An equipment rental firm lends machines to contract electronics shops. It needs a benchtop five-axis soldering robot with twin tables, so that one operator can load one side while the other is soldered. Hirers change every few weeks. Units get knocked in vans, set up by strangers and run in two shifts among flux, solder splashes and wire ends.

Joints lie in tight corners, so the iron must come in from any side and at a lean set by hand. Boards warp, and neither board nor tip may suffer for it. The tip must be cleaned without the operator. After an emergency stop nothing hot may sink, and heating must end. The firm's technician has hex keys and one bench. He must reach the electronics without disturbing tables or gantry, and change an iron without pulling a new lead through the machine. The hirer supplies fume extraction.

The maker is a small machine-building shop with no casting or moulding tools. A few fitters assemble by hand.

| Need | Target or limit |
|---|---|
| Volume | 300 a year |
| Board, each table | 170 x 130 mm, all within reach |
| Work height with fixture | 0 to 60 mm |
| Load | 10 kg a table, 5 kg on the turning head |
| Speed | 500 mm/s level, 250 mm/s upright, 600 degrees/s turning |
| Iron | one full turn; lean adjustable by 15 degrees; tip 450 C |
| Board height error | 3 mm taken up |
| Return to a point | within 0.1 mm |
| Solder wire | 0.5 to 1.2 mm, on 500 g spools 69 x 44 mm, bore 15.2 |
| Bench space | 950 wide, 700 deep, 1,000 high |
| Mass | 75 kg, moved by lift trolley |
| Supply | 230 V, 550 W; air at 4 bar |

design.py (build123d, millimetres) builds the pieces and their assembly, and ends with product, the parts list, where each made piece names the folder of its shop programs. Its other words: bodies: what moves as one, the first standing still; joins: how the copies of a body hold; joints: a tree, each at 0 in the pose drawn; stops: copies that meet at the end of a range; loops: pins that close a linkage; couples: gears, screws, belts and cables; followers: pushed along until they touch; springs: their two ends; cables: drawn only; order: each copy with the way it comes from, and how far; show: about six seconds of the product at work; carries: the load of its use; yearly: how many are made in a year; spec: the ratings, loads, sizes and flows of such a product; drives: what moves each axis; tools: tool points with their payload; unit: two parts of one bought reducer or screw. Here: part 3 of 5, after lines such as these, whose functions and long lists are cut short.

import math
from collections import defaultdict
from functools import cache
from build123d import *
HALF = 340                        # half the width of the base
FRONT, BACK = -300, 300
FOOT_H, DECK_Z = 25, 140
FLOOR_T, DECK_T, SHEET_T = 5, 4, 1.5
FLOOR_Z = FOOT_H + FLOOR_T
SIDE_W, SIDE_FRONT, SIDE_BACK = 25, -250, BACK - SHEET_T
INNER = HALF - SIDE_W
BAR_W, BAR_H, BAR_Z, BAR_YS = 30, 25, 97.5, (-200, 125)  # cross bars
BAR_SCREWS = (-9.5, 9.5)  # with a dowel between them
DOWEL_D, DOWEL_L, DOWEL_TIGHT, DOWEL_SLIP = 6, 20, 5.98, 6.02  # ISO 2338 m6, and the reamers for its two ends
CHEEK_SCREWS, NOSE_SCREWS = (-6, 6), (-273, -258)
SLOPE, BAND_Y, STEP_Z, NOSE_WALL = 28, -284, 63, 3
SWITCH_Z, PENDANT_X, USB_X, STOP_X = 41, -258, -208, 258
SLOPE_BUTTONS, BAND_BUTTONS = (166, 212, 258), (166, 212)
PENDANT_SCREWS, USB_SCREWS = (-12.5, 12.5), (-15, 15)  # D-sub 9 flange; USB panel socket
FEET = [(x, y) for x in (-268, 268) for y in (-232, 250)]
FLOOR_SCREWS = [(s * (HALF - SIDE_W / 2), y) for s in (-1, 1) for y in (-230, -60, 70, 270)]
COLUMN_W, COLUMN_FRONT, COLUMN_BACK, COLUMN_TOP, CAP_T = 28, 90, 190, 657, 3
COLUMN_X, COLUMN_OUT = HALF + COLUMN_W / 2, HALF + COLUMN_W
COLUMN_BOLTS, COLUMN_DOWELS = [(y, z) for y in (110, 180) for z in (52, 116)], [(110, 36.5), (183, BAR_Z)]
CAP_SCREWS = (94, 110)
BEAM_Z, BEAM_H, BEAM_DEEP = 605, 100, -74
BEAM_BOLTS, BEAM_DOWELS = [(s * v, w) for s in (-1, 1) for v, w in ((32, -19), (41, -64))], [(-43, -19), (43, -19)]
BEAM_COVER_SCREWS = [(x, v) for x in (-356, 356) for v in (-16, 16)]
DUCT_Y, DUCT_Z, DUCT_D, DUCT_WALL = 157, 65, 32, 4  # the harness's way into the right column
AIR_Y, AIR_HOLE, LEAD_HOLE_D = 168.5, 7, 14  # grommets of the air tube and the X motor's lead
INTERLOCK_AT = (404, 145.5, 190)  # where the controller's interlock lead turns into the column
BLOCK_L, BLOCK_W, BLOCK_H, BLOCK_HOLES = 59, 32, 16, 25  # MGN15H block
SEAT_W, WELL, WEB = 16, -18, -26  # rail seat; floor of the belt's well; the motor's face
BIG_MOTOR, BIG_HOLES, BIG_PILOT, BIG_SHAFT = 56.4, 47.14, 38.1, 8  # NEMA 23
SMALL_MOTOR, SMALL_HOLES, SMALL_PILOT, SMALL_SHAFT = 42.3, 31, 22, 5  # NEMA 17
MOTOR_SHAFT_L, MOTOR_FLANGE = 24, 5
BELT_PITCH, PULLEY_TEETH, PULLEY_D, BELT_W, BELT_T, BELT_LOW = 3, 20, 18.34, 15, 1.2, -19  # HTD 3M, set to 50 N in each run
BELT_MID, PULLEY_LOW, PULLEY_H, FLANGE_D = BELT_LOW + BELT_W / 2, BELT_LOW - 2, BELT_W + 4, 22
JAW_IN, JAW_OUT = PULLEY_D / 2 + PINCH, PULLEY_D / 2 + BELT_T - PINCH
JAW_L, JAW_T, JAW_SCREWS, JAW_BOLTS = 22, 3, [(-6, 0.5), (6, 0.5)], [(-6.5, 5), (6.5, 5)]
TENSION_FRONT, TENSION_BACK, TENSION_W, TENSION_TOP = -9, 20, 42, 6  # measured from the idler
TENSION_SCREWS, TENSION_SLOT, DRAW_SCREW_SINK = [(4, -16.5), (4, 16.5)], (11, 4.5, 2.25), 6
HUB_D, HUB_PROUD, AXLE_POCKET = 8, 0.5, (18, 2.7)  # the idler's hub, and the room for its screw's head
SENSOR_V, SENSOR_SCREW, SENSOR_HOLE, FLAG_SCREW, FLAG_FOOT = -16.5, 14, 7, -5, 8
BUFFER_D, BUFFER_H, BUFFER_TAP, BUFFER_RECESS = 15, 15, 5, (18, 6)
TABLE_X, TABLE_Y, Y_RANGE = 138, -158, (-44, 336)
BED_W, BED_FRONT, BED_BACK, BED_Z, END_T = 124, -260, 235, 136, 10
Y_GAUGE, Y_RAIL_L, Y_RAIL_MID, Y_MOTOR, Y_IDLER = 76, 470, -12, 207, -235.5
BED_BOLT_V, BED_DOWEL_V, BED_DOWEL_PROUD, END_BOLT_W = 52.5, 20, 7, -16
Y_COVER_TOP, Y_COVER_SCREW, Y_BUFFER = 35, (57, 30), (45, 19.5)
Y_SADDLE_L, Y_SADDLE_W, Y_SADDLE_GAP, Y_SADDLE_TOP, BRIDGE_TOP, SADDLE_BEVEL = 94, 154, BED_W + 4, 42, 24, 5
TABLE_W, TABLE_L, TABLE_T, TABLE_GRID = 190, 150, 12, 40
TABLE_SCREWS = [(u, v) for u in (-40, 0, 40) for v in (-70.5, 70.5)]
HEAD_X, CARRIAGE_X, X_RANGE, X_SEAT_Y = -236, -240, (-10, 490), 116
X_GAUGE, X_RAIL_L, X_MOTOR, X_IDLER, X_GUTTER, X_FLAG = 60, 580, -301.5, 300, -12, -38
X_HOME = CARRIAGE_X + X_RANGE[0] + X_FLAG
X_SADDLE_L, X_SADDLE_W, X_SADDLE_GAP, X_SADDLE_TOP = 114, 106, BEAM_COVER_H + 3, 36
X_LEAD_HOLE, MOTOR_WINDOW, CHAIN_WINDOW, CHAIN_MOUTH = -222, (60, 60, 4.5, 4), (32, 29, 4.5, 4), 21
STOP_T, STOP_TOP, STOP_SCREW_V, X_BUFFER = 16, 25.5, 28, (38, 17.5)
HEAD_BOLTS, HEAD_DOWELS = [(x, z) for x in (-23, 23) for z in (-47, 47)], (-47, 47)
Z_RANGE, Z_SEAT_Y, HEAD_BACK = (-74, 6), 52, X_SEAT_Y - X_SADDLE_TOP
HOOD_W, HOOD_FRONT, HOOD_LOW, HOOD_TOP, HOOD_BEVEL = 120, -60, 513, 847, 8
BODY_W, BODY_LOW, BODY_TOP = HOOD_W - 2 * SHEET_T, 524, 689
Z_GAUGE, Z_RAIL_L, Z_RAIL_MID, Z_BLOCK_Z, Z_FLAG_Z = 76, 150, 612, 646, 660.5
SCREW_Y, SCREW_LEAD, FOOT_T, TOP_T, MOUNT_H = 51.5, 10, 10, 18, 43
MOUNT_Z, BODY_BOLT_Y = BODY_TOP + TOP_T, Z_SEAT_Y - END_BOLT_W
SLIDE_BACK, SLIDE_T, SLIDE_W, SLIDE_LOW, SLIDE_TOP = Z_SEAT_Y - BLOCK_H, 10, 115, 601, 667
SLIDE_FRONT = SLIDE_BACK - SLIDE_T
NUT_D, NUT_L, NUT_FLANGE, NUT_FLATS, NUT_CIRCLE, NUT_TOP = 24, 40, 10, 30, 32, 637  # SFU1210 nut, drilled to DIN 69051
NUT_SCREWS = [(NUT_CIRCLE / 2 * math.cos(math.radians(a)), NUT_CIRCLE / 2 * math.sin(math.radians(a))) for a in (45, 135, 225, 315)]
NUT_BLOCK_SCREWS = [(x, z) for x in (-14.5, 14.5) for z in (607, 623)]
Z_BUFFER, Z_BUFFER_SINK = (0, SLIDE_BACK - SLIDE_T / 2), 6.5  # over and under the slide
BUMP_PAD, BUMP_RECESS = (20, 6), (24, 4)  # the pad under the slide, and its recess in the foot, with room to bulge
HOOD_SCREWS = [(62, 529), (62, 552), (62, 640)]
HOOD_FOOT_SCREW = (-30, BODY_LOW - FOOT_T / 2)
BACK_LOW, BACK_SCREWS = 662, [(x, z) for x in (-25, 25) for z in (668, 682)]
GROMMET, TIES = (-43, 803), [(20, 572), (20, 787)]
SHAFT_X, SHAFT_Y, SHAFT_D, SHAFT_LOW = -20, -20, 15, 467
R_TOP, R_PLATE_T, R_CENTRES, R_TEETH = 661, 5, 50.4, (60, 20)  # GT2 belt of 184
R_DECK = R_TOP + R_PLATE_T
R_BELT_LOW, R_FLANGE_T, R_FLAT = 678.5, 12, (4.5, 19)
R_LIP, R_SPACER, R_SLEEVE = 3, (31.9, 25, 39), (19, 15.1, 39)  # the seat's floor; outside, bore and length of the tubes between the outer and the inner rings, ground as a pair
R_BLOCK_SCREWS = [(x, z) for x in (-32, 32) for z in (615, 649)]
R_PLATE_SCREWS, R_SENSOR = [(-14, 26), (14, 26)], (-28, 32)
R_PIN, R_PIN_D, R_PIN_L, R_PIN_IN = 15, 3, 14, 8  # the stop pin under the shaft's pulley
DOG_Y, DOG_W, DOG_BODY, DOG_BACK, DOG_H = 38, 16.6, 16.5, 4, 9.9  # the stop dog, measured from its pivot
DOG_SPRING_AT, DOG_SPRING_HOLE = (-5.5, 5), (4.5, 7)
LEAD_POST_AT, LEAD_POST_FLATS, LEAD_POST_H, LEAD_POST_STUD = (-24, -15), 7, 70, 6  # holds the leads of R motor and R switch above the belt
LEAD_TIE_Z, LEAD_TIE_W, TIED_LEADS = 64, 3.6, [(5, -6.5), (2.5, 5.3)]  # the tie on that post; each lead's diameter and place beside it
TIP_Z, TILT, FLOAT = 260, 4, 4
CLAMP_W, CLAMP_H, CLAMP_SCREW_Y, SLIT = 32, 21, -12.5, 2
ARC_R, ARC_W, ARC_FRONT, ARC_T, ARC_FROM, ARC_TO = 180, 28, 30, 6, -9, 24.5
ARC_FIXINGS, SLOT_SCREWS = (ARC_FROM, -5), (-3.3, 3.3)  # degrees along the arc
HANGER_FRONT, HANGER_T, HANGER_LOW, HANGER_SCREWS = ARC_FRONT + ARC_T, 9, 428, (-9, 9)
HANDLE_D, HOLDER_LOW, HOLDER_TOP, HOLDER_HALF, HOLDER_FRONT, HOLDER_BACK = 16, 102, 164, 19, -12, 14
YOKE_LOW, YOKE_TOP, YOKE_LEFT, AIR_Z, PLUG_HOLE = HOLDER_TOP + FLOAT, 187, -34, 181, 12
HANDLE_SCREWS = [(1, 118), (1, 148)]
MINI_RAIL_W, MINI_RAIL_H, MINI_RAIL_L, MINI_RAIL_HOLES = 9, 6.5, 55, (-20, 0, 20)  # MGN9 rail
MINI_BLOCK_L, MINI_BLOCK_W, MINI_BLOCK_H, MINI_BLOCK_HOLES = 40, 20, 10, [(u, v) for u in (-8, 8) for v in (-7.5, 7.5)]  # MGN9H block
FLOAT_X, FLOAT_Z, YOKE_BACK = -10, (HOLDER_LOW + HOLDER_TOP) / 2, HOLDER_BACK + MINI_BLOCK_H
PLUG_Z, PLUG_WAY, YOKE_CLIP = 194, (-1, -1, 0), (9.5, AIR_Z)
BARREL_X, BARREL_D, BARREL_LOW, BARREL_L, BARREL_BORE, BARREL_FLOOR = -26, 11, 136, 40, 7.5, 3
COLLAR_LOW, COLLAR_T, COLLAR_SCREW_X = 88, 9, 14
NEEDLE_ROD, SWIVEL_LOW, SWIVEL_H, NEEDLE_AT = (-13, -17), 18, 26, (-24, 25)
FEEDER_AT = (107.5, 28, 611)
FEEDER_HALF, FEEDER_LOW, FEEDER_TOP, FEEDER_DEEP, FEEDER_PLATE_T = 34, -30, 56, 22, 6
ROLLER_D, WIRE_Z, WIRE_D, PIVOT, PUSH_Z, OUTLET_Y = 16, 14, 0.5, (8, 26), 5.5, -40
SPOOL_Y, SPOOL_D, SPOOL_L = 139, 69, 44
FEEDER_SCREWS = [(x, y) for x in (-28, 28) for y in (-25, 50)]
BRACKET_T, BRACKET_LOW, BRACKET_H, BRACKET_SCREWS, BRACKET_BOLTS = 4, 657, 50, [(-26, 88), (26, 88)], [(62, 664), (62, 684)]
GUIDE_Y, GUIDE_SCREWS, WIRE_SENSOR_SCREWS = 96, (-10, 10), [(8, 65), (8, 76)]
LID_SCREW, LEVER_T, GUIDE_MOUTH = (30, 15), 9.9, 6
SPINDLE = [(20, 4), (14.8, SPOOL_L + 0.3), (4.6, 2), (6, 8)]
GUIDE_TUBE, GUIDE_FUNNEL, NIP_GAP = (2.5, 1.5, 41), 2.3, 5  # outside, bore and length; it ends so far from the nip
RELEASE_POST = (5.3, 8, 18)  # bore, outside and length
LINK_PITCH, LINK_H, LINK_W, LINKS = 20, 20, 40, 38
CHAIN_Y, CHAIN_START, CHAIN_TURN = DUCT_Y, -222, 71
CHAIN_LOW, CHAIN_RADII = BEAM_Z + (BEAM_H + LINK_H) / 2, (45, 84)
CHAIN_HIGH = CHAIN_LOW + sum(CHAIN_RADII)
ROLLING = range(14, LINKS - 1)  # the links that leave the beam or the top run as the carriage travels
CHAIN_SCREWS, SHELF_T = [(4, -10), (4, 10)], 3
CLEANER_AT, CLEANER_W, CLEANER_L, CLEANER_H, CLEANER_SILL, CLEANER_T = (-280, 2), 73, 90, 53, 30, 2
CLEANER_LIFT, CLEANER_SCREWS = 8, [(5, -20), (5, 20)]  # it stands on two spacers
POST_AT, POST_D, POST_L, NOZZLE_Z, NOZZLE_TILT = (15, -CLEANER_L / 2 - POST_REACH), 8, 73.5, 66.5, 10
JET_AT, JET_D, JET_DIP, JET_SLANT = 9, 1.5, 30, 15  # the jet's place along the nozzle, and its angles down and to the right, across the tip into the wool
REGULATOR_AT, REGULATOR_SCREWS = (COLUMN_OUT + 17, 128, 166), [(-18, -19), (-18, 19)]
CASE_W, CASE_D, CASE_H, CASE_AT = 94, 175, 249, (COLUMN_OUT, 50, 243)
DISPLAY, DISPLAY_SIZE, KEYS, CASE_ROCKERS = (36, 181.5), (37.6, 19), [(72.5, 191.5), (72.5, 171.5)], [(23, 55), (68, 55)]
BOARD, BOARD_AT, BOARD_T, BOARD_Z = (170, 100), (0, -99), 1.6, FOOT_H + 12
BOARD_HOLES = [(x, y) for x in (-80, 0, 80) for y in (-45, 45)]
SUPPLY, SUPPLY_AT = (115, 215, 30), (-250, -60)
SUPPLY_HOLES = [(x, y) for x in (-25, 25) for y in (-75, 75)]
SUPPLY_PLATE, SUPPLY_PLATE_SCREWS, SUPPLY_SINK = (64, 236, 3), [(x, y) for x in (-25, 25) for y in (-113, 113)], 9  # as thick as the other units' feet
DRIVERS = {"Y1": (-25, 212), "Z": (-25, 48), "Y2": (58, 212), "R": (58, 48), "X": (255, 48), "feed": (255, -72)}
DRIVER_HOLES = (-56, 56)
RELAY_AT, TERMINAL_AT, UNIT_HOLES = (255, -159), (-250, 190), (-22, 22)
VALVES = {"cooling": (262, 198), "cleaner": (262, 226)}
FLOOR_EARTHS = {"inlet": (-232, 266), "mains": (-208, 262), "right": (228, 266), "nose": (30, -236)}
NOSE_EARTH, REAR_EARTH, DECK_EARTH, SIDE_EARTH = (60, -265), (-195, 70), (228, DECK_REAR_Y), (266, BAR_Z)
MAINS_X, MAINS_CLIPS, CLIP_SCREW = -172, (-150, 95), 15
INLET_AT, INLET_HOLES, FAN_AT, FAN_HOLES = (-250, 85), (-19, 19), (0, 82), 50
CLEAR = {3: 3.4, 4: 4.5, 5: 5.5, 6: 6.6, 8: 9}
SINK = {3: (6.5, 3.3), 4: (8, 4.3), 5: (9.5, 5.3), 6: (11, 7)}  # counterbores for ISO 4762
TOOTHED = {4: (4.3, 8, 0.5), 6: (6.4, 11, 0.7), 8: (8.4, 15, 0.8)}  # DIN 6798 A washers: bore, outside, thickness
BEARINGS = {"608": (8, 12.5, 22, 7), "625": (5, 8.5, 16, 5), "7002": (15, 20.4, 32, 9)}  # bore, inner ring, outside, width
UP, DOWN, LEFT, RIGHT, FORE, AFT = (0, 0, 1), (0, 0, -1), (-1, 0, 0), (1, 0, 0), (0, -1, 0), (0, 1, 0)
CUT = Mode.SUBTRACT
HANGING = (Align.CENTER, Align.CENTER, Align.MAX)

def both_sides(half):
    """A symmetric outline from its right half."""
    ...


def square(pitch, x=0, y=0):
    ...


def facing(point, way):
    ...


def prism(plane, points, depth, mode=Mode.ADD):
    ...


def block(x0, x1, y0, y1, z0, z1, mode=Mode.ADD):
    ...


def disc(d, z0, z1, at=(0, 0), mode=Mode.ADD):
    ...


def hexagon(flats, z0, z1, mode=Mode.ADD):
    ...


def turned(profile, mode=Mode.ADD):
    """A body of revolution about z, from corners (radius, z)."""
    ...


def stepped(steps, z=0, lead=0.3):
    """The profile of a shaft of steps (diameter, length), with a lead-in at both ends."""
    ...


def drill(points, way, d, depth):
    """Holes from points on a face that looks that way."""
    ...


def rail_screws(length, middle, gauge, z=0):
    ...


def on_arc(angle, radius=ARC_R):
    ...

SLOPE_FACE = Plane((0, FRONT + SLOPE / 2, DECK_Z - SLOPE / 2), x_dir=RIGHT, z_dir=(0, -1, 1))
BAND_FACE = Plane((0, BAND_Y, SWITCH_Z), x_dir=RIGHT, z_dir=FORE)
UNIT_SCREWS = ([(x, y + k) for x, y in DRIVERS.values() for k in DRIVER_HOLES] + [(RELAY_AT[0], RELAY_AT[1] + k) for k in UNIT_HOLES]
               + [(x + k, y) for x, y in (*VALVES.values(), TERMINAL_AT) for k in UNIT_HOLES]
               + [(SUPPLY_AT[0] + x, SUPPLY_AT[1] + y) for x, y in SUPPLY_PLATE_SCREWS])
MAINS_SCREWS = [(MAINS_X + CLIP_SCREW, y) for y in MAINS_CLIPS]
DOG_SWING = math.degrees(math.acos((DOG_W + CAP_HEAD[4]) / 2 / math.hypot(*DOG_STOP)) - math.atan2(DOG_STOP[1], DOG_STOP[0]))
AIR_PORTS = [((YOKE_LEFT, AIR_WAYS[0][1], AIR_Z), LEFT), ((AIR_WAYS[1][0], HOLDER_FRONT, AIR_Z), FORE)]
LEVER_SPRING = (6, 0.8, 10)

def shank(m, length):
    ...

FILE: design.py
def make_cable_clip():
    with BuildPart() as clip:
        with Locations(facing((0, 4, 9), AFT)):
            Cylinder(8.9, 8, align=HANGING)
        block(0, 20, -4, 4, 0, 1.5)
        drill([(0, 4, 9)], AFT, 15, 8)
        drill([(CLIP_SCREW, 0)], DOWN, CLEAR[3], 1.5)
    return clip.part


def make_lead_post():
    with BuildPart() as post:
        hexagon(LEAD_POST_FLATS, 0, LEAD_POST_H)
        turned(shank(4, LEAD_POST_STUD) + [(2, 0), (0, 0)])
    return post.part


def make_cable_tie():
    (thick, front), (thin, back) = TIED_LEADS
    start, end = front - thick / 2, back + thin / 2
    with BuildPart() as tie:
        with BuildSketch():
            with Locations((0, (start + end) / 2)):
                SlotOverall(end - start + 2, LEAD_POST_FLATS + 2, rotation=90)
                SlotOverall(end - start, LEAD_POST_FLATS, rotation=90, mode=CUT)
        extrude(amount=LEAD_TIE_W / 2, both=True)
        block(-LEAD_POST_FLATS / 2 - 5, -LEAD_POST_FLATS / 2 - 0.5, -3, 2, -3, 3)  # its lock
    return tie.part


def grommet(hole, bore, wall):
    """Its lip is pushed through the hole and catches behind the wall."""
    r, inside = hole / 2, bore / 2
    with BuildPart() as part:
        turned([(inside, -1.5), (r, -1.5), (r + 0.7, -0.5), (r + 0.7, 0), (r, 0), (r, wall), (r + 2.5, wall), (r + 2.5, wall + 2, 1), (inside, wall + 2, 1)])
    return part.part


# ================================================================ Bought air parts
def make_regulator_body():
    with BuildPart() as body:
        prism(Plane.XY.offset(-15), both_sides([(14, -14, 5), (14, 14, 5)]), 30)
        block(-17, -14, -24, 5, -24, 24)  # its bracket
        drill([(-14, *p) for p in REGULATOR_SCREWS], RIGHT, CLEAR[4], 3)
        drill([(0, -14, 0)], FORE, 9, 5)
        drill([(0, 14, 0)], AFT, 4, 8)  # push-in outlet for 4 mm tube
    return body.part


def make_regulator_knob():
    with BuildPart() as knob:
        turned([(0, 0), (13.5, 0), (13.5, 12, 2), (8, 12), (8, 15), (10.5, 15), (10, 39, 2), (0, 39)])
    return knob.part


def make_regulator_bowl():
    with BuildPart() as bowl:
        turned([(0, 0), (12, 0), (12, -35, 6), (3.5, -35), (3.5, -40), (5, -40), (5, -46), (0, -46)])
    return bowl.part


def make_regulator_gauge():
    with BuildPart() as gauge:
        turned(stepped([(8, 3), (24, 9)], lead=1))
    return gauge.part


def make_air_inlet():
    with BuildPart() as inlet:
        turned(stepped([(6, 13), (11, 10)], lead=1))
        disc(6, 15, 23, mode=CUT)
    return inlet.part


# ================================================================ Bought electrics
def make_push_button():
    with BuildPart() as button:
        turned([(0, -15), (4, -15), (4, -11), (9.5, -11), (9.5, 0), (11.5, 0), (11.5, 0.8), (9.5, 2.2), (7.6, 2.2), (7.6, 1), (7.2, 1), (7.2, 2.6, 0.6), (0, 2.6)])
    return button.part


def make_stop_button():
    with BuildPart() as button:
        turned([(0, -32), (7, -32), (7, -11), (8, -11), (8, 0), (10.5, 0), (10.5, 8), (8, 8), (8, 12), (15.5, 12), (15.5, 21, 4), (0, 23)])
    return button.part


def rocker_frame(w, h, body_w, body_h, panel):
    """Two sprung barbs catch behind the panel."""
    with BuildPart() as frame:
        block(-w / 2, w / 2, -h / 2, h / 2, 0, 2)
        prism(Plane.XY.offset(-17), both_sides([(body_w / 2, -body_h / 2, 1.6), (body_w / 2, body_h / 2, 1.6)]), 17)
        for s in (-1, 1):
            prism(Plane.YZ.offset(-3), [(s * body_h / 2, -panel), (s * (body_h / 2 + 0.6), -panel), (s * body_h / 2, -panel - 5)], 6)
            block(-4, 4, s * (body_h / 2 - 0.9), s * (body_h / 2 - 2), -15, 0, CUT)
    return frame.part


def paddle(w, h):
    with BuildPart() as part:
        prism(Plane.YZ.offset(-w / 2), [(-h / 2, 2), (h / 2, 2), (h / 2, 2.8), (0, 3.2), (0.8 - h / 2, 6)], w)
    return part.part


def make_pendant_socket():
    with BuildPart() as socket:
        prism(Plane.XY, both_sides([(15.5, -6.3, 1), (15.5, 6.3, 1)]), 1)
        prism(Plane.XY.offset(-12), both_sides([(7.4, -4, 2), (8.6, 4, 2)]), 19)
        drill([(x, 0) for x in PENDANT_SCREWS], DOWN, 3.2, 1)
    return socket.part


def make_jack_post():
    with BuildPart() as post:
        hexagon(4.8, 0, 5)
        disc(3, -5, 0)
        disc(3, 0.8, 5, mode=CUT)
    return post.part


def make_pendant_plug():
    with BuildPart() as plug:
        prism(Plane.XZ.offset(-8), both_sides([(16.5, 6), (16.5, 18, 3), (5, 25, 2), (5, 31, 1)]), 16)
        prism(Plane.XY.offset(1.5), both_sides([(8.1, -4.7, 2.6), (9.4, 4.7, 2.6)]), 4.5)  # its shell goes over the socket's
        prism(Plane.XY, both_sides([(7.5, -4.1, 2), (8.7, 4.1, 2)]), 7.2, CUT)
        for x in PENDANT_SCREWS:  # its two thumb screws are drawn as one with it
            disc(3, 2.8, 6, (x, 0))
            disc(6, 16, 31, (x, 0))
    return plug.part


def make_usb_socket():
    with BuildPart() as socket:
        prism(Plane.XY.offset(-9), both_sides([(19.5, -5.5, 5), (19.5, 5.5, 5)]), 6)
        block(-9, 9, -5.5, 5.5, -28, -9)
        block(-7.2, 7.2, -3.5, 3.5, -3, 0.3)
        block(-6.3, 6.3, -2.6, 2.6, -9, 1, CUT)
        block(-5.5, 5.5, 0.2, 2, -9, 0)
        drill([(x, 0, -3) for x in USB_SCREWS], UP, 3, 6)
    return socket.part


def make_inlet():
    with BuildPart() as inlet:
        prism(Plane.XY, both_sides([(23, -18, 6), (23, 18, 6)]), 3)
        prism(Plane.XY.offset(-45), both_sides([(13.7, -15.7, 2), (13.7, 15.7, 2)]), 45)
        prism(Plane.XY.offset(-14), both_sides([(12.2, -4), (12.2, 7), (7, 12.5)]), 17, CUT)
        drill([(x, 0) for x in INLET_HOLES], DOWN, CLEAR[3], 3)
    return inlet.part

def make_fan():
    with BuildPart() as fan:
        prism(Plane.XY, both_sides([(30, -30, 4), (30, 30, 4)]), 15)
        disc(57, 0, 15, mode=CUT)
        disc(25, 0, 14)
        with Locations((0, 0, 7)), PolarLocations(20.2, 7):
            Box(17.6, 12, 1, rotation=(40, 0, 0))
        drill(square(FAN_HOLES), DOWN, CLEAR[4], 15)
    return fan.part


def make_supply():
    w, length, h = SUPPLY
    with BuildPart() as supply:
        block(-w / 2, w / 2, -length / 2, length / 2, 0, h)
        block(-w / 2 + 2, w / 2, length / 2 - 16, length / 2, 16, h, CUT)
        with Locations((0, length / 2 - 8, 19)), GridLocations(10, 1, 10, 1):  # terminal barriers
            Box(1, 14, 6)
        drill(SUPPLY_HOLES, DOWN, 4, 6)
    return supply.part


def make_driver():
    with BuildPart() as driver:
        block(-59.5, 59.5, -37.5, 37.5, 0, 3)
        block(-51, 51, -37.5, 23, 3, 34)
        for x0, x1 in ((-49, -20), (0, 49)):  # pluggable terminals for signals, supply and motor
            block(x0, x1, 23, 37, 3, 20)
        with Locations((0, -8, 32)), GridLocations(8, 1, 11, 1):
            Box(4, 50, 4, mode=CUT)
        drill([(x, 0) for x in DRIVER_HOLES], DOWN, CLEAR[3], 3)
    return driver.part


def flanged_unit(*blocks):
    """A unit on a foot with two screw holes."""
    with BuildPart() as unit:
        block(-27, 27, -10, 10, 0, 3)
        for size in blocks:
            block(*size)
        drill([(x, 0) for x in UNIT_HOLES], DOWN, CLEAR[3], 3)
    return unit.part


def make_relay():
    return flanged_unit((-16, 16, -36, 36, 0, 22), (-13, 13, -17, 17, 22, 58))


def make_valve():
    return flanged_unit((-16, 16, -14, 14, 0, 32), (-11, 11, -11, 14, 32, 62))


def make_terminal_block():
    return flanged_unit((-17, 17, -22, 22, 0, 14), (-17, 17, -2, 2, 14, 20))


def make_display():
    with BuildPart() as display:
        Box(*DISPLAY_SIZE, 8, align=(Align.CENTER, Align.CENTER, Align.MIN))
    return display.part


def make_key():
    with BuildPart() as key:
        block(-3, 3, -3, 3, 0, 3.6)
        disc(3.5, 3.6, 5.5)
        prism(Plane.XY.offset(5.5), both_sides([(4.1, -3.1, 0.6), (4.1, 3.1, 0.6)]), 4.5)
    return key.part


# ================================================================ The drag chain's lie
def root(f, low, high):
    for _ in range(30):
        middle = (low + high) / 2
        low, high = (middle, high) if f(middle) < 0 else (low, middle)
    return middle


def chain_path(s, turn):
    """The point x + jz at s past the place where the chain leaves the beam."""
    a, b = CHAIN_RADII
    if s < 0:
        return complex(turn + s, CHAIN_LOW)
    if s < a * math.pi / 2:
        return complex(turn + a * math.sin(s / a), CHAIN_LOW + a - a * math.cos(s / a))
    s -= a * math.pi / 2
    if s < b * math.pi / 2:
        return complex(turn + a - b + b * math.cos(s / b), CHAIN_LOW + a + b * math.sin(s / b))
    return complex(turn + a - b - (s - b * math.pi / 2), CHAIN_HIGH)


def pins_from(turn):
    s = CHAIN_START - turn
    pins = [chain_path(s, turn)]
    for _ in range(LINKS):
        s = root(lambda t: abs(chain_path(t, turn) - pins[-1]) - LINK_PITCH, s + LINK_PITCH - 1, s + LINK_PITCH + 1)
        pins.append(chain_path(s, turn))
    return pins


@cache
def chain_pins(travel):
    end = pins_from(CHAIN_TURN)[-1].real + travel
    return pins_from(root(lambda turn: pins_from(turn)[-1].real - end, CHAIN_TURN + travel / 2 - 1, CHAIN_TURN + travel / 2 + 1))


def link_angle(k, travel=0):
    step = chain_pins(travel)[k + 1] - chain_pins(travel)[k]
    return math.degrees(math.atan2(abs(step.imag), step.real))


def link_bend(k, travel=0):
    return link_angle(k, travel) - link_angle(k - 1, travel)


def link_place(k):
    return Pos(chain_pins(0)[k].real, CHAIN_Y, chain_pins(0)[k].imag) * Rot(0, -link_angle(k), 0)


def link_body(k):
    return f"chain link {k}" if k in ROLLING else "frame" if k < ROLLING[0] else "carriage"


# ================================================================ Where each copy sits, in the order of assembly
WORLD = Location()
Y_FRAMES = {name: Location(Plane((s * TABLE_X, 0, BED_Z), x_dir=AFT, z_dir=UP)) for name, s in (("Y1", -1), ("Y2", 1))}
X_FRAME = Location(Plane((0, X_SEAT_Y, BEAM_Z), x_dir=RIGHT, z_dir=FORE))
Z_FRAME = Location(Plane((HEAD_X, Z_SEAT_Y, 0), x_dir=UP, z_dir=FORE))
HEAD = Pos(HEAD_X, 0, 0)
SCREW = HEAD * Pos(0, SCREW_Y, 0)
SHAFT = HEAD * Pos(SHAFT_X, SHAFT_Y, 0)
TIP = SHAFT * Pos(0, 0, TIP_Z)
IRON = TIP * Rot(0, -TILT, 0)
NEEDLE = IRON * Pos(0, *NEEDLE_AT) * Rot(45, 0, 0)
FEEDER = HEAD * Pos(FEEDER_AT) * Rot(90, 0, 0)
CLEANER = Pos(*CLEANER_AT, DECK_Z + CLEANER_LIFT)
POST = CLEANER * Pos(*POST_AT)
JET = POST * Pos(0, 0, NOZZLE_Z) * Rot(0, NOZZLE_TILT - 90, 0) * Rot(0, 0, JET_DIP)
CASE = Pos(CASE_AT)
REGULATOR = Pos(REGULATOR_AT)
FLOOR = Pos(0, 0, FLOOR_Z)
BAND = Location(BAND_FACE)
ELBOWS = [IRON * Location(Plane(port, x_dir=branch, z_dir=way)) for (port, way), branch in zip(AIR_PORTS, ((0, -1, 0.6), (-2, 0, 1)))]
FLOAT_FRAME = IRON * Location(Plane((FLOAT_X, HOLDER_BACK, FLOAT_Z), x_dir=UP, z_dir=AFT))
IRON_CLIP = IRON * Location(Plane((YOKE_LEFT, YOKE_CLIP[0], YOKE_CLIP[1] + CLIP_SCREW), x_dir=DOWN, z_dir=LEFT))
QUARTER = Rot(0, 0, 90)

AT = defaultdict(list)      # piece: the places of its copies
BODIES = defaultdict(list)  # body: its copies
JOINS = []
STANDARDS = {"Cap screw": "ISO4762", "Button screw": "ISO7380", "Sunk screw": "ISO10642", "Set screw": "ISO4026", "Hex screw": "ISO4017", "Nut": "ISO4032", "Locknut": "ISO10511"}


def point(frame, *p):
    return list((frame * Pos(*p)).position)


def direction(frame, way):
    return [round(v, 6) for v in (frame * Pos(way)).position - frame.position]


def put(piece, frame, places, way=UP, body="frame", travel=80):
    """One step of the assembly: copies at places in a frame, brought in from that way."""
    names = []
    for place in places if isinstance(places, list) else [places]:
        AT[piece].append(frame * (place if isinstance(place, Location) else Pos(*place)))
        names.append(f"{piece}-{len(AT[piece])}")
    BODIES[body] += names
    return {"put": names, "from": direction(frame, way), "travel": travel}


def screws(piece, frame, points, way, body="frame"):
    length = float(piece.rpartition("x")[2]) if "screw M" in piece else 12
    return put(piece, frame, [facing(p, way) for p in points], way, body, length + 8)


def together(*steps):
    return {**steps[0], "put": [name for step in steps for name in step["put"]]}


def laid(step, how):
    return {"put": step["put"], "in_place": how}


def group(name, steps, frame, way, travel=80):
    return [{"group": name, "steps": steps}, {"put": ["@" + name], "from": direction(frame, way), "travel": travel}]


def guided(name, steps, frame, *moves):
    """A group that takes several moves; they are given from its place outward."""
    return [{"group": name, "steps": steps}, {"put": ["@" + name], "path": [direction(frame, move) for move in moves]}]


def last(piece):
    return f"{piece}-{len(AT[piece])}"


def joined(step, piece, how):
    JOINS.extend([name, last(piece), how] for name in step["put"])
    return step


def bearing(size, frame, place, way, inner_body, outer_body, housing=None):
    """The outer ring is pressed into its housing; the inner one slides onto its shaft."""
    inner, outer = [put(f"Bearing {size} {side}", frame, place, way, body, 60) for side, body in (("inner", inner_body), ("outer", outer_body))]
    return together(inner, joined(outer, housing, "press") if housing else outer)


def dowels(piece, frame, points, way, body="frame", proud=DOWEL_L / 2):
    """Pressed into a face of that piece."""
    return joined(put("Dowel", frame, [facing(p, way) * Pos(0, 0, proud - DOWEL_L) for p in points], way, body, 30), piece, "press")


def biting_bolts(piece, m, frame, points, way):
    """Toothed washers cut through the anodising, so that the bolts earth what they clamp."""
    return [screws(f"Toothed washer M{m}", frame, points, way), screws(piece, frame, [Vector(*p) + Vector(*way) * TOOTHED[m][2] for p in points], way)]


def clinch_nuts(sheet, frame, points, way, body="frame"):
    return joined(screws("Clinch nut", frame, points, way, body), sheet, "press")


def pushed_in(piece, wall, frame, place, way, body="frame", travel=20):
    return joined(put(piece, frame, facing(place, way), way, body, travel), wall, "snap")


def guides(piece, frame, length, middle, gauge, block_at, fixed, moving):
    lines = [s * gauge / 2 for s in (-1, 1)]
    return [put(piece, frame, [(middle, v, 0) for v in lines], UP, fixed),
            screws("Cap screw M3x12", frame, rail_screws(length, middle, gauge, 5.5), UP, fixed),
            put("Rail block", frame, [(block_at, v, 0) for v in lines], LEFT, moving, 160)]


def home_switch(frame, u, body):
    return [put("Home switch", frame, (u, SENSOR_V, WELL), UP, body), screws("Button screw M3x10", frame, [(u + SENSOR_SCREW, SENSOR_V, WELL + 4)], UP, body)]


def flag(frame, u, body):
    return [put("Flag", frame, (u, 0, 0), DOWN, body), screws("Button screw M3x6", frame, [(u, FLAG_SCREW, BLOCK_H - 1)], DOWN, body)]


def belt_drive(axis, frame, belt_piece, motor, idler, jaw, moving):
    turning, s, hub = f"{axis} rotor", math.copysign(1, idler), (idler, 0, PULLEY_LOW - HUB_PROUD)
    return [
        *group(f"{axis} motor", [
            together(put("Axis motor", frame, Pos(motor, 0, WEB) * Rot(0, 0, 90 + 90 * s)), put("Axis rotor", frame, (motor, 0, WEB), UP, turning)),
            put("Axis pulley", frame, (motor, 0, PULLEY_LOW), UP, turning),
            screws("Set screw M4x4", frame, [(motor, -7.5, BELT_MID)], FORE, turning), screws("Set screw M4x4", frame, [(motor + 8, 0, BELT_MID)], RIGHT, turning)], frame, DOWN, 130),
        screws("Cap screw M4x10", frame, [(*p, WEB - MOTOR_FLANGE) for p in square(BIG_HOLES, motor)], DOWN),
        *group(f"{axis} tensioner", [
            put("Tension block", frame, Pos(idler, 0, 0) * Rot(0, 0, 90 - 90 * s)),
            together(put("Idler hub", frame, hub, DOWN), put("Idler", frame, (idler, 0, PULLEY_LOW), DOWN, f"{axis} idler")),
            screws("Button screw M5x30", frame, [hub], DOWN)], frame, UP),
        # The clamp is screwed to the endless belt on the bench, and the belt is then looped over both pulleys while the idler is slack; listed one after the other
        laid(put(belt_piece, frame, (min(motor, idler), 0, BELT_LOW)), "wound"),
        *guided(f"{axis} belt clamp", [
            put("Belt block", frame, (jaw, 0, 0), UP, moving), put("Belt plate", frame, (jaw, 0, 0), AFT, moving),
            screws("Button screw M3x12", frame, [(jaw + u, JAW_OUT + JAW_T, w) for u, w in JAW_SCREWS], AFT, moving)], frame, (45, 0, 0), (0, 0, 80))]


def tension(frame, idler, head):
    """The draw screw, whose head bears at that place, sets the belt's tension; two screws then clamp the block."""
    s = math.copysign(1, idler)
    return [screws("Cap screw M4x20", frame, [(head, 0, BELT_MID)], (s, 0, 0)), screws("Cap screw M4x30", frame, [(idler + s * u, v, TENSION_TOP) for u, v in TENSION_SCREWS], UP)]


def saddle_steps(piece, frame, u, gauge, body, flag_at=0):
    return [*group(f"{body} saddle", [put(piece, frame, (u, 0, 0), UP, body), *flag(frame, u + flag_at, body)], frame, UP),
            screws("Cap screw M3x8", frame, [(*p, BRIDGE_TOP - SINK[3][1]) for s in (-1, 1) for p in square(BLOCK_HOLES, u, s * gauge / 2)], UP, body),
            screws("Cap screw M4x12", frame, [(u + k, v, BRIDGE_TOP - SINK[4][1]) for k, v in JAW_BOLTS], UP, body)]


def panel_button(piece, nut_piece, frame, xs):
    return [put(piece, frame, [(x, 0, 0) for x in xs]), put(nut_piece, frame, [(x, 0, -NOSE_WALL - 3) for x in xs], DOWN, travel=30)]


def rocker(piece, frame, place, panel):
    return together(joined(put(piece, frame, place), panel, "snap"), put(piece + " paddle", frame, place))


def earth_tag(frame):
    return [put(piece, frame, (0, 0, z), travel=20) for piece, z in (("Toothed washer", 0), ("Earth lug", 0.5), ("Toothed washer", 1.5))]


def earth_point(sheet, frame, t):
    """The stud is clinched in flush, so that nothing can undo it from outside."""
    return [joined(put("Earth stud", frame, (0, 0, -t), DOWN, travel=20), sheet, "press"), *earth_tag(frame), put("Nut M4", frame, (0, 0, 2), travel=20)]


SIDES, SIDE_X = (-1, 1), HALF - SIDE_W / 2
ENDS = ((BED_FRONT - END_T, LEFT), (BED_BACK + END_T, RIGHT))

# The screws of drives and moving pieces go in with threadlocker, and the air fittings with thread sealant
# The base frame
ORDER = [put("Left side", WORLD, (-SIDE_X, 0, 0))]
for y in BAR_YS:
    ORDER += group(f"cross bar at {y}", [
        put("Cross bar", WORLD, (0, y, BAR_Z)), *[dowels("Cross bar", WORLD, [(s * INNER, y, BAR_Z)], (s, 0, 0)) for s in SIDES],
        dowels("Cross bar", WORLD, [point(frame, y, BED_DOWEL_V, WEB) for frame in Y_FRAMES.values()], UP, proud=BED_DOWEL_PROUD)], WORLD, RIGHT)
ORDER += [put("Right side", WORLD, (SIDE_X, 0, 0), RIGHT)]
ORDER += [screws("Cap screw M6x30", WORLD, [(s * (HALF - SINK[6][1]), y + k, BAR_Z) for y in BAR_YS for k in BAR_SCREWS], (s, 0, 0)) for s in SIDES]
SIDE_TAG = Location(Plane((INNER, *SIDE_EARTH), x_dir=AFT, z_dir=LEFT))
ORDER += [put("Cheek", WORLD, [(s * SIDE_X, 0, 0) for s in SIDES], FORE),
          screws("Cap screw M4x35", WORLD, [(s * SIDE_X + x, FRONT + 25, BAR_Z) for s in SIDES for x in CHEEK_SCREWS], FORE),
          *earth_tag(SIDE_TAG), screws("Cap screw M4x10", SIDE_TAG, [(0, 0, 2)], UP)]

# The floor with its electrics. From here on the base stands on its feet, and each lead is plugged in from above.
BOARD_FRAME = Pos(*BOARD_AT, BOARD_Z) * QUARTER
DRIVE_SUPPLY = FLOOR * Pos(*SUPPLY_AT)
ORDER += group("floor", [
    put("Floor panel", FLOOR, WORLD), joined(put("Standoff", BOARD_FRAME, [(*p, FOOT_H - BOARD_Z) for p in BOARD_HOLES], DOWN), "Floor panel", "press"),
    *[step for at in FLOOR_EARTHS.values() for step in earth_point("Floor panel", FLOOR * Pos(*at), FLOOR_T)],
    put("Motion board", BOARD_FRAME, WORLD), screws("Button screw M3x6", BOARD_FRAME, [(*p, BOARD_T) for p in BOARD_HOLES], UP),
    *group("drive supply", [put("Supply plate", DRIVE_SUPPLY, WORLD), put("Drive supply", DRIVE_SUPPLY, (0, 0, SUPPLY_PLATE[2])),
                            screws("Sunk screw M4x8", DRIVE_SUPPLY, [(*p, 0) for p in SUPPLY_HOLES], DOWN)], WORLD, UP),
    put("Driver", FLOOR, [Pos(*at) * QUARTER for at in DRIVERS.values()]), put("Relay", FLOOR, Pos(*RELAY_AT) * QUARTER),
    *[put("Valve", FLOOR, at) for at in VALVES.values()], put("Terminal block", FLOOR, TERMINAL_AT),
    screws("Button screw M3x8", FLOOR, [(*p, 3) for p in UNIT_SCREWS], UP),
    put("Cable clip", FLOOR, [(MAINS_X, y) for y in MAINS_CLIPS]), screws("Button screw M3x6", FLOOR, [(*p, 1.5) for p in MAINS_SCREWS], UP),
    put("Foot", FLOOR, [(*p, -FLOOR_T) for p in FEET], DOWN), put("Nut M8", FLOOR, FEET)], WORLD, DOWN)
ORDER += [screws("Button screw M4x12", WORLD, [(*p, FOOT_H) for p in FLOOR_SCREWS], DOWN)]

# The table drives are built on the bench and lowered onto their dowels
for axis, frame in Y_FRAMES.items():
    drive = [put("Table bed", frame, WORLD), *home_switch(frame, TABLE_Y + Y_RANGE[0], "frame"),
             *guides("Y rail", frame, Y_RAIL_L, Y_RAIL_MID, Y_GAUGE, TABLE_Y, "frame", f"table {axis}"), *belt_drive(axis, frame, "Y belt", Y_MOTOR, Y_IDLER, TABLE_Y, f"table {axis}")]
    for face, way in ENDS:
        end = frame * Pos(face - way[0] * END_T, 0, 0) * Rot(0, 0, 90 - 90 * way[0])
        drive += [put("End plate", end, WORLD, RIGHT), screws("Cap screw M5x16", end, [(END_T - SINK[5][1], s * Y_GAUGE / 2, END_BOLT_W) for s in SIDES], RIGHT),
                  screws("Buffer", end, [(BUFFER_RECESS[1], s * Y_BUFFER[0], Y_BUFFER[1]) for s in SIDES], LEFT),
                  screws("Button screw M4x8", end, [(END_T, s * Y_BUFFER[0], Y_BUFFER[1]) for s in SIDES], RIGHT)]
    ORDER += [*group(f"{axis} drive", drive + tension(frame, Y_IDLER, BED_FRONT - END_T), frame, UP, 130),
              screws("Cap screw M5x20", frame, [(u, s * BED_BOLT_V, WELL) for u in BAR_YS for s in SIDES], UP)]

# The nose
ORDER += group("nose", [
    put("Nose", WORLD, WORLD), *earth_point("Nose", Pos(*NOSE_EARTH, FOOT_H + NOSE_WALL), NOSE_WALL),
    *panel_button("Push button", "Button nut", Location(SLOPE_FACE), SLOPE_BUTTONS), *panel_button("Push button", "Button nut", BAND, BAND_BUTTONS),
    *panel_button("Stop button", "Stop button nut", BAND, [STOP_X]), rocker("Mains rocker", BAND, WORLD, "Nose"),
    put("Pendant socket", BAND, (PENDANT_X, 0, 0)), screws("Jack post", BAND, [(PENDANT_X + x, 0, 1) for x in PENDANT_SCREWS], UP),
    put("USB socket", BAND, (USB_X, 0, 0), DOWN), screws("Button screw M3x8", BAND, [(USB_X + x, 0, 0) for x in USB_SCREWS], UP)], WORLD, FORE)
ORDER += [screws("Button screw M4x10", WORLD, [(s * SIDE_X, y, FOOT_H) for s in SIDES for y in NOSE_SCREWS], DOWN)]

# Saddles, covers and tables
for axis, frame in Y_FRAMES.items():
    ORDER += [put("Deck seal", frame, WORLD), *saddle_steps("Table saddle", frame, TABLE_Y, Y_GAUGE, f"table {axis}"), put("Bed cover", frame, WORLD),
              *[screws("Button screw M3x16", frame, [(face, s * Y_COVER_SCREW[0], Y_COVER_SCREW[1]) for s in SIDES], way) for face, way in ENDS],
              put("Table", frame, (TABLE_Y, 0, Y_SADDLE_TOP), UP, f"table {axis}"),
              screws("Cap screw M4x16", frame, [(TABLE_Y + u, v, Y_SADDLE_TOP + TABLE_T - SINK[4][1]) for u, v in TABLE_SCREWS], UP, f"table {axis}")]
JOINS += [[f"Deck seal-{n}", f"Table bed-{n}", "glue"] for n in (1, 2)]

# The gantry: the left column goes onto its dowels, the beam into the column, and the right column onto both
X_STOPS = [X_FRAME * Rot(0, 0, 90 - 90 * s) * Pos(HALF, 0, 0) for s in SIDES]


def column_steps(side, s):
    return [dowels(f"{side} side", WORLD, [(s * HALF, y, z) for y, z in COLUMN_DOWELS], (s, 0, 0)), put(f"{side} column", WORLD, (s * COLUMN_X, 0, 0), (s, 0, 0)),
            *biting_bolts("Button screw M8x40", 8, WORLD, [(s * COLUMN_OUT, y, z) for y, z in COLUMN_BOLTS], (s, 0, 0))]


def beam_bolts(s):
    return biting_bolts("Button screw M6x40", 6, X_FRAME, [(s * COLUMN_OUT, v, w) for v, w in BEAM_BOLTS], (s, 0, 0))


def stop_steps(end):
    return [put("Stop plate", end, WORLD), screws("Cap screw M4x30", end, [(-STOP_T / 2, s * STOP_SCREW_V, STOP_TOP - SINK[4][1]) for s in SIDES], UP),
            put("Buffer", end, [facing((-STOP_T, s * X_BUFFER[0], X_BUFFER[1]), LEFT) for s in SIDES]),
            screws("Cap screw M4x16", end, [(-SINK[4][1], s * X_BUFFER[0], X_BUFFER[1]) for s in SIDES], RIGHT)]


ORDER += column_steps("Left", -1)
ORDER += group("beam", [
    put("Beam", X_FRAME, WORLD), *[dowels("Beam", X_FRAME, [(s * HALF, v, w) for v, w in BEAM_DOWELS], (s, 0, 0)) for s in SIDES],
    pushed_in("Lead grommet", "Beam", X_FRAME, (X_LEAD_HOLE, 0, BEAM_DEEP + DUCT_WALL), DOWN), *home_switch(X_FRAME, X_HOME, "frame"),
    *guides("X rail", X_FRAME, X_RAIL_L, 0, X_GAUGE, CARRIAGE_X, "frame", "carriage"), *belt_drive("X", X_FRAME, "X belt", X_MOTOR, X_IDLER, CARRIAGE_X, "carriage"),
    *[step for end in X_STOPS for step in stop_steps(end)], *tension(X_FRAME, X_IDLER, HALF - DRAW_SCREW_SINK),
    *saddle_steps("Carriage", X_FRAME, CARRIAGE_X, X_GAUGE, "carriage", X_FLAG),
    dowels("Carriage", X_FRAME, [(HEAD_X, v, X_SADDLE_TOP) for v in HEAD_DOWELS], UP, "carriage")], WORLD, RIGHT, 30)
ORDER += [*beam_bolts(-1), *column_steps("Right", 1), *beam_bolts(1), pushed_in("Long bush", "Right column", WORLD, (HALF + DUCT_WALL, DUCT_Y, DUCT_Z), LEFT, travel=40),
          *[pushed_in("Tube grommet", "Right column", WORLD, (COLUMN_OUT - DUCT_WALL, *p), RIGHT) for p in ((AIR_Y, REGULATOR_AT[2]), INTERLOCK_AT[1:])]]
ORDER += [put("Beam cover", X_FRAME, (0, 0, X_SEAT_Y - COLUMN_FRONT)), screws("Button screw M4x12", WORLD, [(x, COLUMN_FRONT - 5, BEAM_Z + v) for x, v in BEAM_COVER_SCREWS], FORE),
          put("Column cap", WORLD, [(s * COLUMN_X, 0, COLUMN_TOP) for s in SIDES]),
          screws("Button screw M3x10", WORLD, [(s * COLUMN_X, y, COLUMN_TOP + CAP_T) for s in SIDES for y in CAP_SCREWS], UP)]

# The Z unit
Z_MOTOR = Location(Plane((0, 0, MOUNT_Z + MOUNT_H), x_dir=AFT, z_dir=DOWN))
ORDER += [put("Z body", Z_FRAME, WORLD, UP, "carriage"), screws("Cap screw M5x12", Z_FRAME, [(BEAM_Z + z, x, WELL - SINK[5][1]) for x, z in HEAD_BOLTS], UP, "carriage"),
          *home_switch(Z_FRAME, Z_FLAG_Z + Z_RANGE[1], "carriage"), *guides("Z rail", Z_FRAME, Z_RAIL_L, Z_RAIL_MID, Z_GAUGE, Z_BLOCK_Z, "carriage", "slide")]
ORDER += group("ball screw", [
    together(put("Ball screw", SCREW, WORLD, UP, "Z screw"), put("Ball nut", SCREW, (0, 0, NUT_TOP), UP, "slide")),
    put("Nut block", SCREW, (0, 0, NUT_TOP), DOWN, "slide", 140), screws("Button screw M4x16", SCREW, [(*p, NUT_TOP + NUT_FLANGE) for p in NUT_SCREWS], UP, "slide"),
    put("Z bearing plate", HEAD, (0, 0, BODY_TOP), UP, "carriage"),
    *[bearing("608", SCREW, (0, 0, MOUNT_Z - k), UP, "Z screw", "carriage", "Z bearing plate") for k in (14, 7)],
    screws("Buffer", HEAD, [(*Z_BUFFER, BODY_TOP)], DOWN, "carriage"), screws("Cap screw M4x16", HEAD, [(*Z_BUFFER, MOUNT_Z - Z_BUFFER_SINK)], UP, "carriage"),
    put("Screw locknut", SCREW, (0, 0, MOUNT_Z), UP, "Z screw")], WORLD, FORE)
# The bearing plate is tightened last, with the slide up: the nut has then drawn the screw into line with the rails.
ORDER += [*group("Z slide", [put("Z slide", HEAD, (0, SLIDE_FRONT, 0), FORE, "slide"), *flag(Z_FRAME, Z_FLAG_Z, "slide")], WORLD, FORE),
          screws("Cap screw M3x10", HEAD, [(x, SLIDE_FRONT + SINK[3][1], z) for s in SIDES for x, z in square(BLOCK_HOLES, s * Z_GAUGE / 2, Z_BLOCK_Z)], FORE, "slide"),
          screws("Cap screw M4x12", HEAD, [(x, SLIDE_FRONT + SINK[4][1], z) for x, z in NUT_BLOCK_SCREWS], FORE, "slide"),
          screws("Cap screw M5x30", HEAD, [(s * Z_GAUGE / 2, BODY_BOLT_Y, MOUNT_Z) for s in SIDES], UP, "carriage"),
          put("Z motor mount", SCREW, (0, 0, MOUNT_Z), UP, "carriage"), joined(put("Coupling", SCREW, (0, 0, MOUNT_Z + 6), UP, "Z screw"), "Ball screw", "clamp"),
          together(put("Z motor", SCREW, Z_MOTOR, UP, "carriage"), joined(put("Z rotor", SCREW, Z_MOTOR, UP, "Z screw"), "Coupling", "clamp")),
          screws("Cap screw M4x60", SCREW, [(*p, MOUNT_Z + MOUNT_H + MOTOR_FLANGE) for p in square(BIG_HOLES)], UP, "carriage")]

# The R unit. Its two angular-contact bearings stand back to back; over tubes of equal length the locknut gives them the preload that they were ground for.
R_MOTOR, R_PULLEY = Pos(R_CENTRES, 0, R_TOP), SHAFT * Rot(0, 0, -90)
DOG, LEAD_POST = SHAFT * Pos(0, DOG_Y, R_DECK), SHAFT * Pos(*LEAD_POST_AT, R_DECK)
DOG_SEAT = DOG * facing((DOG_SPRING_AT[0], DOG_BACK, DOG_SPRING_AT[1]), AFT)
ORDER += group("R block", [
    put("R block", SHAFT, (0, 0, SLIDE_LOW), UP, "slide"),
    *group("R shaft", [put("R shaft", R_PULLEY, (0, 0, SHAFT_LOW), UP, "shaft"), {**bearing("7002", SHAFT, (0, 0, SLIDE_LOW + R_LIP), UP, "shaft", "slide", "R block"), "travel": 100}], WORLD, UP, 200),
    *[put(piece, SHAFT, (0, 0, SLIDE_LOW + R_LIP + BEARINGS["7002"][3]), UP, body) for piece, body in (("R sleeve", "shaft"), ("R spacer", "slide"))],
    bearing("7002", SHAFT, (0, 0, R_TOP - BEARINGS["7002"][3]), UP, "shaft", "slide", "R block"), put("Shaft locknut", SHAFT, (0, 0, R_TOP), UP, "shaft")], WORLD, FORE)
ORDER += [screws("Cap screw M5x20", HEAD, [(SHAFT_X + x, SLIDE_FRONT - R_FLANGE_T, z) for x, z in R_BLOCK_SCREWS], FORE, "slide")]
ORDER += group("R motor", [
    put("R motor plate", SHAFT, (0, 0, R_DECK), UP, "slide"),
    together(put("Small motor", SHAFT, R_MOTOR * Rot(0, 0, 90), DOWN, "slide"), put("Small rotor", SHAFT, R_MOTOR, DOWN, "R rotor")),
    screws("Cap screw M3x8", SHAFT, [(*p, R_DECK) for p in square(SMALL_HOLES, R_CENTRES)], UP, "slide"),
    put("Motor pulley", SHAFT, (R_CENTRES, 0, R_BELT_LOW - 1.5), UP, "R rotor"), screws("Set screw M3x6", SHAFT, [(R_CENTRES, -8, R_BELT_LOW - 5.5)], FORE, "R rotor"),
    put("Home switch", SHAFT, Pos(*R_SENSOR, R_DECK) * Rot(0, 0, -90), UP, "slide"),
    screws("Button screw M3x8", SHAFT, [(R_SENSOR[0], R_SENSOR[1] - SENSOR_SCREW, R_DECK + 4)], UP, "slide")], WORLD, UP, 50)
DOG_STOPS = screws("Cap screw M4x12", SHAFT, [(*p, R_DECK) for p in R_PLATE_SCREWS], UP, "slide")
ORDER += [DOG_STOPS, put("Dog spring", DOG_SEAT, WORLD, DOWN, "slide", 12),
          put("Stop dog", DOG, Rot(0, 0, DOG_SWING), UP, "stop dog", 30), put("Pivot screw", DOG, WORLD, UP, "slide", 30),
          *group("shaft pulley", [put("Shaft pulley", R_PULLEY, (0, 0, R_BELT_LOW - 1.5), UP, "shaft"),
                                  joined(put("Stop pin", R_PULLEY, (R_PIN, 0, R_BELT_LOW - 1.5 + R_PIN_IN - R_PIN_L), DOWN, "shaft"), "Shaft pulley", "press")], WORLD, UP),
          screws("Set screw M4x6", R_PULLEY, [(0, -10.5, R_BELT_LOW - 5.5)], FORE, "shaft"), laid(put("R belt", SHAFT, (0, 0, R_BELT_LOW), UP, "slide"), "wound"),
          put("Lead post", LEAD_POST, QUARTER, UP, "slide", 30), laid(joined(put("Cable tie", LEAD_POST, (0, 0, LEAD_TIE_Z), UP, "slide"), "Lead post", "tie"), "tied"),
          *group("Z foot", [put("Z foot", HEAD, (0, 0, BODY_LOW), UP, "carriage"), joined(put("Bump pad", HEAD, facing((*Z_BUFFER, BODY_LOW - BUMP_RECESS[1]), DOWN), UP, "carriage"), "Z foot", "glue")], WORLD, DOWN),
          screws("Cap screw M5x16", HEAD, [(s * Z_GAUGE / 2, BODY_BOLT_Y, BODY_LOW - FOOT_T + SINK[5][1]) for s in SIDES], DOWN, "carriage")]

# The iron and its mount
ORDER += group("iron mount", [
    put("Float yoke", IRON, WORLD, UP, "arc"), put("Cable clip", IRON_CLIP, WORLD, UP, "arc"), screws("Button screw M3x6", IRON_CLIP, [(CLIP_SCREW, 0, 1.5)], UP, "arc"),
    *[put("Elbow", place, WORLD, UP, "arc") for place in ELBOWS],
    *group("iron holder", [
        put("Iron holder", IRON, WORLD, UP, "iron"),
        put("Float rail", FLOAT_FRAME, WORLD, UP, "iron"), screws("Cap screw M3x8", FLOAT_FRAME, [(u, 0, 3) for u in MINI_RAIL_HOLES], UP, "iron"),
        put("Float block", FLOAT_FRAME, (FLOAT / 2, 0, 0), RIGHT, "arc"), put("Float plate", IRON, WORLD, AFT, "arc"),
        screws("Cap screw M3x6", FLOAT_FRAME, [(FLOAT / 2 + u, v, MINI_BLOCK_H + 3) for u, v in MINI_BLOCK_HOLES], UP, "arc"),
        put("Nut M4", IRON, (BARREL_X, 0, HOLDER_LOW + 8), UP, "iron"), put("Spring barrel", IRON, (BARREL_X, 0, BARREL_LOW), UP, "arc"),
        put("Float screw", IRON, (BARREL_X, 0, BARREL_LOW + BARREL_FLOOR), UP, "iron"), put("Float spring", IRON, (BARREL_X, 0, BARREL_LOW + BARREL_FLOOR + 4), UP, "arc"),
        together(put("Iron", IRON, WORLD, DOWN, "iron"), put("Iron tip", IRON, WORLD, DOWN, "iron")),
        screws("Set screw M4x10", IRON, [(HANDLE_D / 2 + 9.98, *p) for p in HANDLE_SCREWS], RIGHT, "iron")], IRON, DOWN),
    put("Iron plug", IRON, WORLD, UP, "iron"),
    screws("Set screw M3x6", IRON, [(BARREL_X, -BARREL_D / 2 - 5.95, YOKE_LOW + 4)], FORE, "arc"),
    joined(put("Needle collar", IRON, (0, 0, COLLAR_LOW), DOWN, "iron", 110), "Iron", "clamp"),
    screws("Cap screw M3x20", IRON, [(COLLAR_SCREW_X, -12, COLLAR_LOW + COLLAR_T / 2)], FORE, "iron"),
    put("Needle rod", IRON, (*NEEDLE_ROD, SWIVEL_LOW), DOWN, "iron"), screws("Set screw M3x4", IRON, [(NEEDLE_ROD[0], NEEDLE_ROD[1] - 6.5, COLLAR_LOW + COLLAR_T / 2)], FORE, "iron"),
    put("Swivel", IRON, (0, 0, SWIVEL_LOW), DOWN, "iron"), screws("Set screw M3x4", IRON, [(NEEDLE_ROD[0] - 6.5, NEEDLE_ROD[1], SWIVEL_LOW + SWIVEL_H - 6)], LEFT, "iron"),
    put("Needle holder", NEEDLE, Rot(0, 90, 0), RIGHT, "iron"), screws("Set screw M3x4", IRON, [(NEEDLE_ROD[0], NEEDLE_AT[0] - 6.49, NEEDLE_AT[1])], FORE, "iron"),
    put("Needle", NEEDLE, WORLD, UP, "iron", 40), screws("Set screw M3x4", NEEDLE, [(5.99, 0, 0)], RIGHT, "iron"),
    put("Arc plate", IRON, (0, HANGER_FRONT, 0), AFT, "arc"), screws("Button screw M4x20", IRON, [(x, HANGER_FRONT, z) for x, z in map(on_arc, ARC_FIXINGS)], AFT, "arc"),
    put("Nut strip", TIP, (0, ARC_FRONT, 0), UP, "shaft"), put("Hanger", TIP, (0, HANGER_FRONT + HANGER_T, 0), AFT, "shaft"),
    put("Tilt screw", TIP, [facing((x, HANGER_FRONT + HANGER_T, z), AFT) for x, z in map(on_arc, SLOT_SCREWS)], AFT, "shaft"),
    joined(put("Shaft clamp", SHAFT, (0, 0, SHAFT_LOW), UP, "shaft"), "R shaft", "clamp"),
    screws("Cap screw M4x12", SHAFT, [(x, HANGER_FRONT + HANGER_T - SINK[4][1], SHAFT_LOW + CLAMP_H / 2) for x in HANGER_SCREWS], AFT, "shaft")], WORLD, DOWN, 30)
ORDER += [screws("Cap screw M5x45", SHAFT, [(-CLAMP_W / 2, CLAMP_SCREW_Y, SHAFT_LOW + 14)], LEFT, "shaft"), screws("Locknut M5", SHAFT, [(CLAMP_W / 2, CLAMP_SCREW_Y, SHAFT_LOW + 14)], RIGHT, "shaft")]

# The head's covers
ORDER += [put("Z lid", HEAD, WORLD, AFT, "carriage"), pushed_in("Grommet", "Z lid", HEAD, (GROMMET[0], HEAD_BACK, GROMMET[1]), AFT, "carriage"),
          put("Chain bracket", HEAD, WORLD, AFT, "carriage"), screws("Button screw M4x12", HEAD, [(x, HEAD_BACK + SHEET_T + SHELF_T, z) for x, z in BACK_SCREWS], AFT, "carriage"),
          *group("Z cover", [put("Z cover", HEAD, WORLD, FORE, "carriage"), clinch_nuts("Z cover", HEAD, [(-BODY_W / 2, y - CLIP_SCREW, z) for y, z in TIES], RIGHT, "carriage")], WORLD, FORE, 160),
          *[screws(piece, HEAD, [(s * HOOD_W / 2, *p) for p in places], (s, 0, 0), "carriage") for s in SIDES for piece, places in (("Cap screw M4x8", HOOD_SCREWS), ("Button screw M3x6", [HOOD_FOOT_SCREW]))],
          put("Cable clip", HEAD, [Location(Plane((-HOOD_W / 2, y, z), x_dir=FORE, z_dir=LEFT)) for y, z in TIES], LEFT, "carriage"),
          screws("Button screw M3x6", HEAD, [(-HOOD_W / 2 - 1.5, y - CLIP_SCREW, z) for y, z in TIES], LEFT, "carriage")]

# The wire feeder
FEED_MOTOR, NIP = Pos(-ROLLER_D / 2, 0, -FEEDER_PLATE_T), ROLLER_D / 2
ORDER += [put("Feeder bracket", HEAD, WORLD, RIGHT, "carriage"), screws("Cap screw M4x10", HEAD, [(BODY_W / 2 + BRACKET_T, y, z) for y, z in BRACKET_BOLTS], RIGHT, "carriage")]
ORDER += group("feeder", [
    put("Spool arm", FEEDER, WORLD, UP, "carriage"),
    together(put("Small motor", FEEDER, FEED_MOTOR * Rot(0, 0, -90), DOWN, "carriage"), put("Small rotor", FEEDER, FEED_MOTOR, DOWN, "feed roller")),
    screws("Cap screw M3x6", FEEDER, [(*p, -SINK[3][1]) for p in square(SMALL_HOLES, -NIP)], UP, "carriage"),
    put("Drive roller", FEEDER, (-NIP, 0, 0), UP, "feed roller"), screws("Set screw M3x4", FEEDER, [(-NIP, -6, 5)], FORE, "feed roller"),
    put("Pressure lever", FEEDER, WORLD, UP, "lever"), put("Pivot screw", FEEDER, PIVOT, UP, "carriage"),
    bearing("625", FEEDER, (NIP, 0, WIRE_Z - 2.5), UP, "lever", "pinch roller"),
    put("Release post", FEEDER, (NIP, 0, WIRE_Z + 2.5), UP, "lever"),  # stands out through the cover's slot: a thumb pushes it aside to open the nip
    screws("Cap screw M5x30", FEEDER, [(NIP, 0, WIRE_Z + 2.5 + RELEASE_POST[2])], UP, "lever"),
    put("Lever spring", FEEDER, facing((NIP + 5, 0, PUSH_Z), RIGHT), RIGHT, "carriage"),
    put("Feeder body", FEEDER, WORLD, UP, "carriage"), screws("Cap screw M3x10", FEEDER, [(*p, SINK[3][1] - FEEDER_PLATE_T) for p in FEEDER_SCREWS], DOWN, "carriage"),
    put("Thumb screw", FEEDER, facing((NIP + 5 + LEVER_SPRING[2], 0, PUSH_Z), RIGHT), RIGHT, "carriage"),
    *group("wire outlet", [put("Wire outlet", FEEDER, facing((0, OUTLET_Y, WIRE_Z), FORE), FORE, "carriage"),
                           joined(put("Guide tube", FEEDER, facing((0, -NIP_GAP, WIRE_Z), AFT), AFT, "carriage"), "Wire outlet", "glue")], FEEDER, FORE),
    joined(put("Guide tube", FEEDER, facing((0, NIP_GAP + GUIDE_TUBE[2], WIRE_Z), AFT), AFT, "carriage", 55), "Feeder body", "glue"),
    put("Wire guide", FEEDER, (0, GUIDE_Y, 0), UP, "carriage"),
    screws("Cap screw M3x10", FEEDER, [(x, GUIDE_Y, SINK[3][1] - FEEDER_PLATE_T) for x in GUIDE_SCREWS], DOWN, "carriage"),
    put("Wire sensor", FEEDER, WORLD, UP, "carriage"), screws("Cap screw M3x12", FEEDER, [(*p, 7) for p in WIRE_SENSOR_SCREWS], UP, "carriage"),
    put("Feeder cover", FEEDER, WORLD, UP, "carriage"), *[screws("Hex screw M3x6", FEEDER, [(s * FEEDER_HALF, *LID_SCREW)], (s, 0, 0), "carriage") for s in SIDES],
    put("Spindle", FEEDER, (0, SPOOL_Y, 0), UP, "carriage"), screws("Cap screw M5x16", FEEDER, [(0, SPOOL_Y, -FEEDER_PLATE_T)], DOWN, "carriage")], WORLD, FORE)
ORDER += [screws("Cap screw M3x6", FEEDER, [(*p, -SINK[3][1]) for p in BRACKET_SCREWS], UP, "carriage"),
          put("Spool", FEEDER, (0, SPOOL_Y, SPINDLE[0][1] + 0.15), UP, "spool"), put("Spool knob", FEEDER, (0, SPOOL_Y, SPINDLE[0][1] + SPINDLE[1][1]), UP, "carriage")]

ORDER += [put("Chain foot", WORLD, link_place(0)), screws("Button screw M3x6", link_place(0), [(*p, 2 - LINK_H / 2) for p in CHAIN_SCREWS], UP),
          put("Chain head", WORLD, link_place(LINKS - 1), UP, "carriage"),
          screws("Button screw M3x6", link_place(LINKS - 1), [(LINK_PITCH - u, v, LINK_H / 2 - 2) for u, v in CHAIN_SCREWS], DOWN, "carriage"),
          *[laid(put("Chain link", WORLD, link_place(k), UP, link_body(k)), "opened") for k in range(1, LINKS - 1)]]
JOINS += [[f"Chain link-{k}", f"Chain link-{k - 1}" if k > 1 else "Chain foot-1", "linked"] for k in range(1, ROLLING[0])]
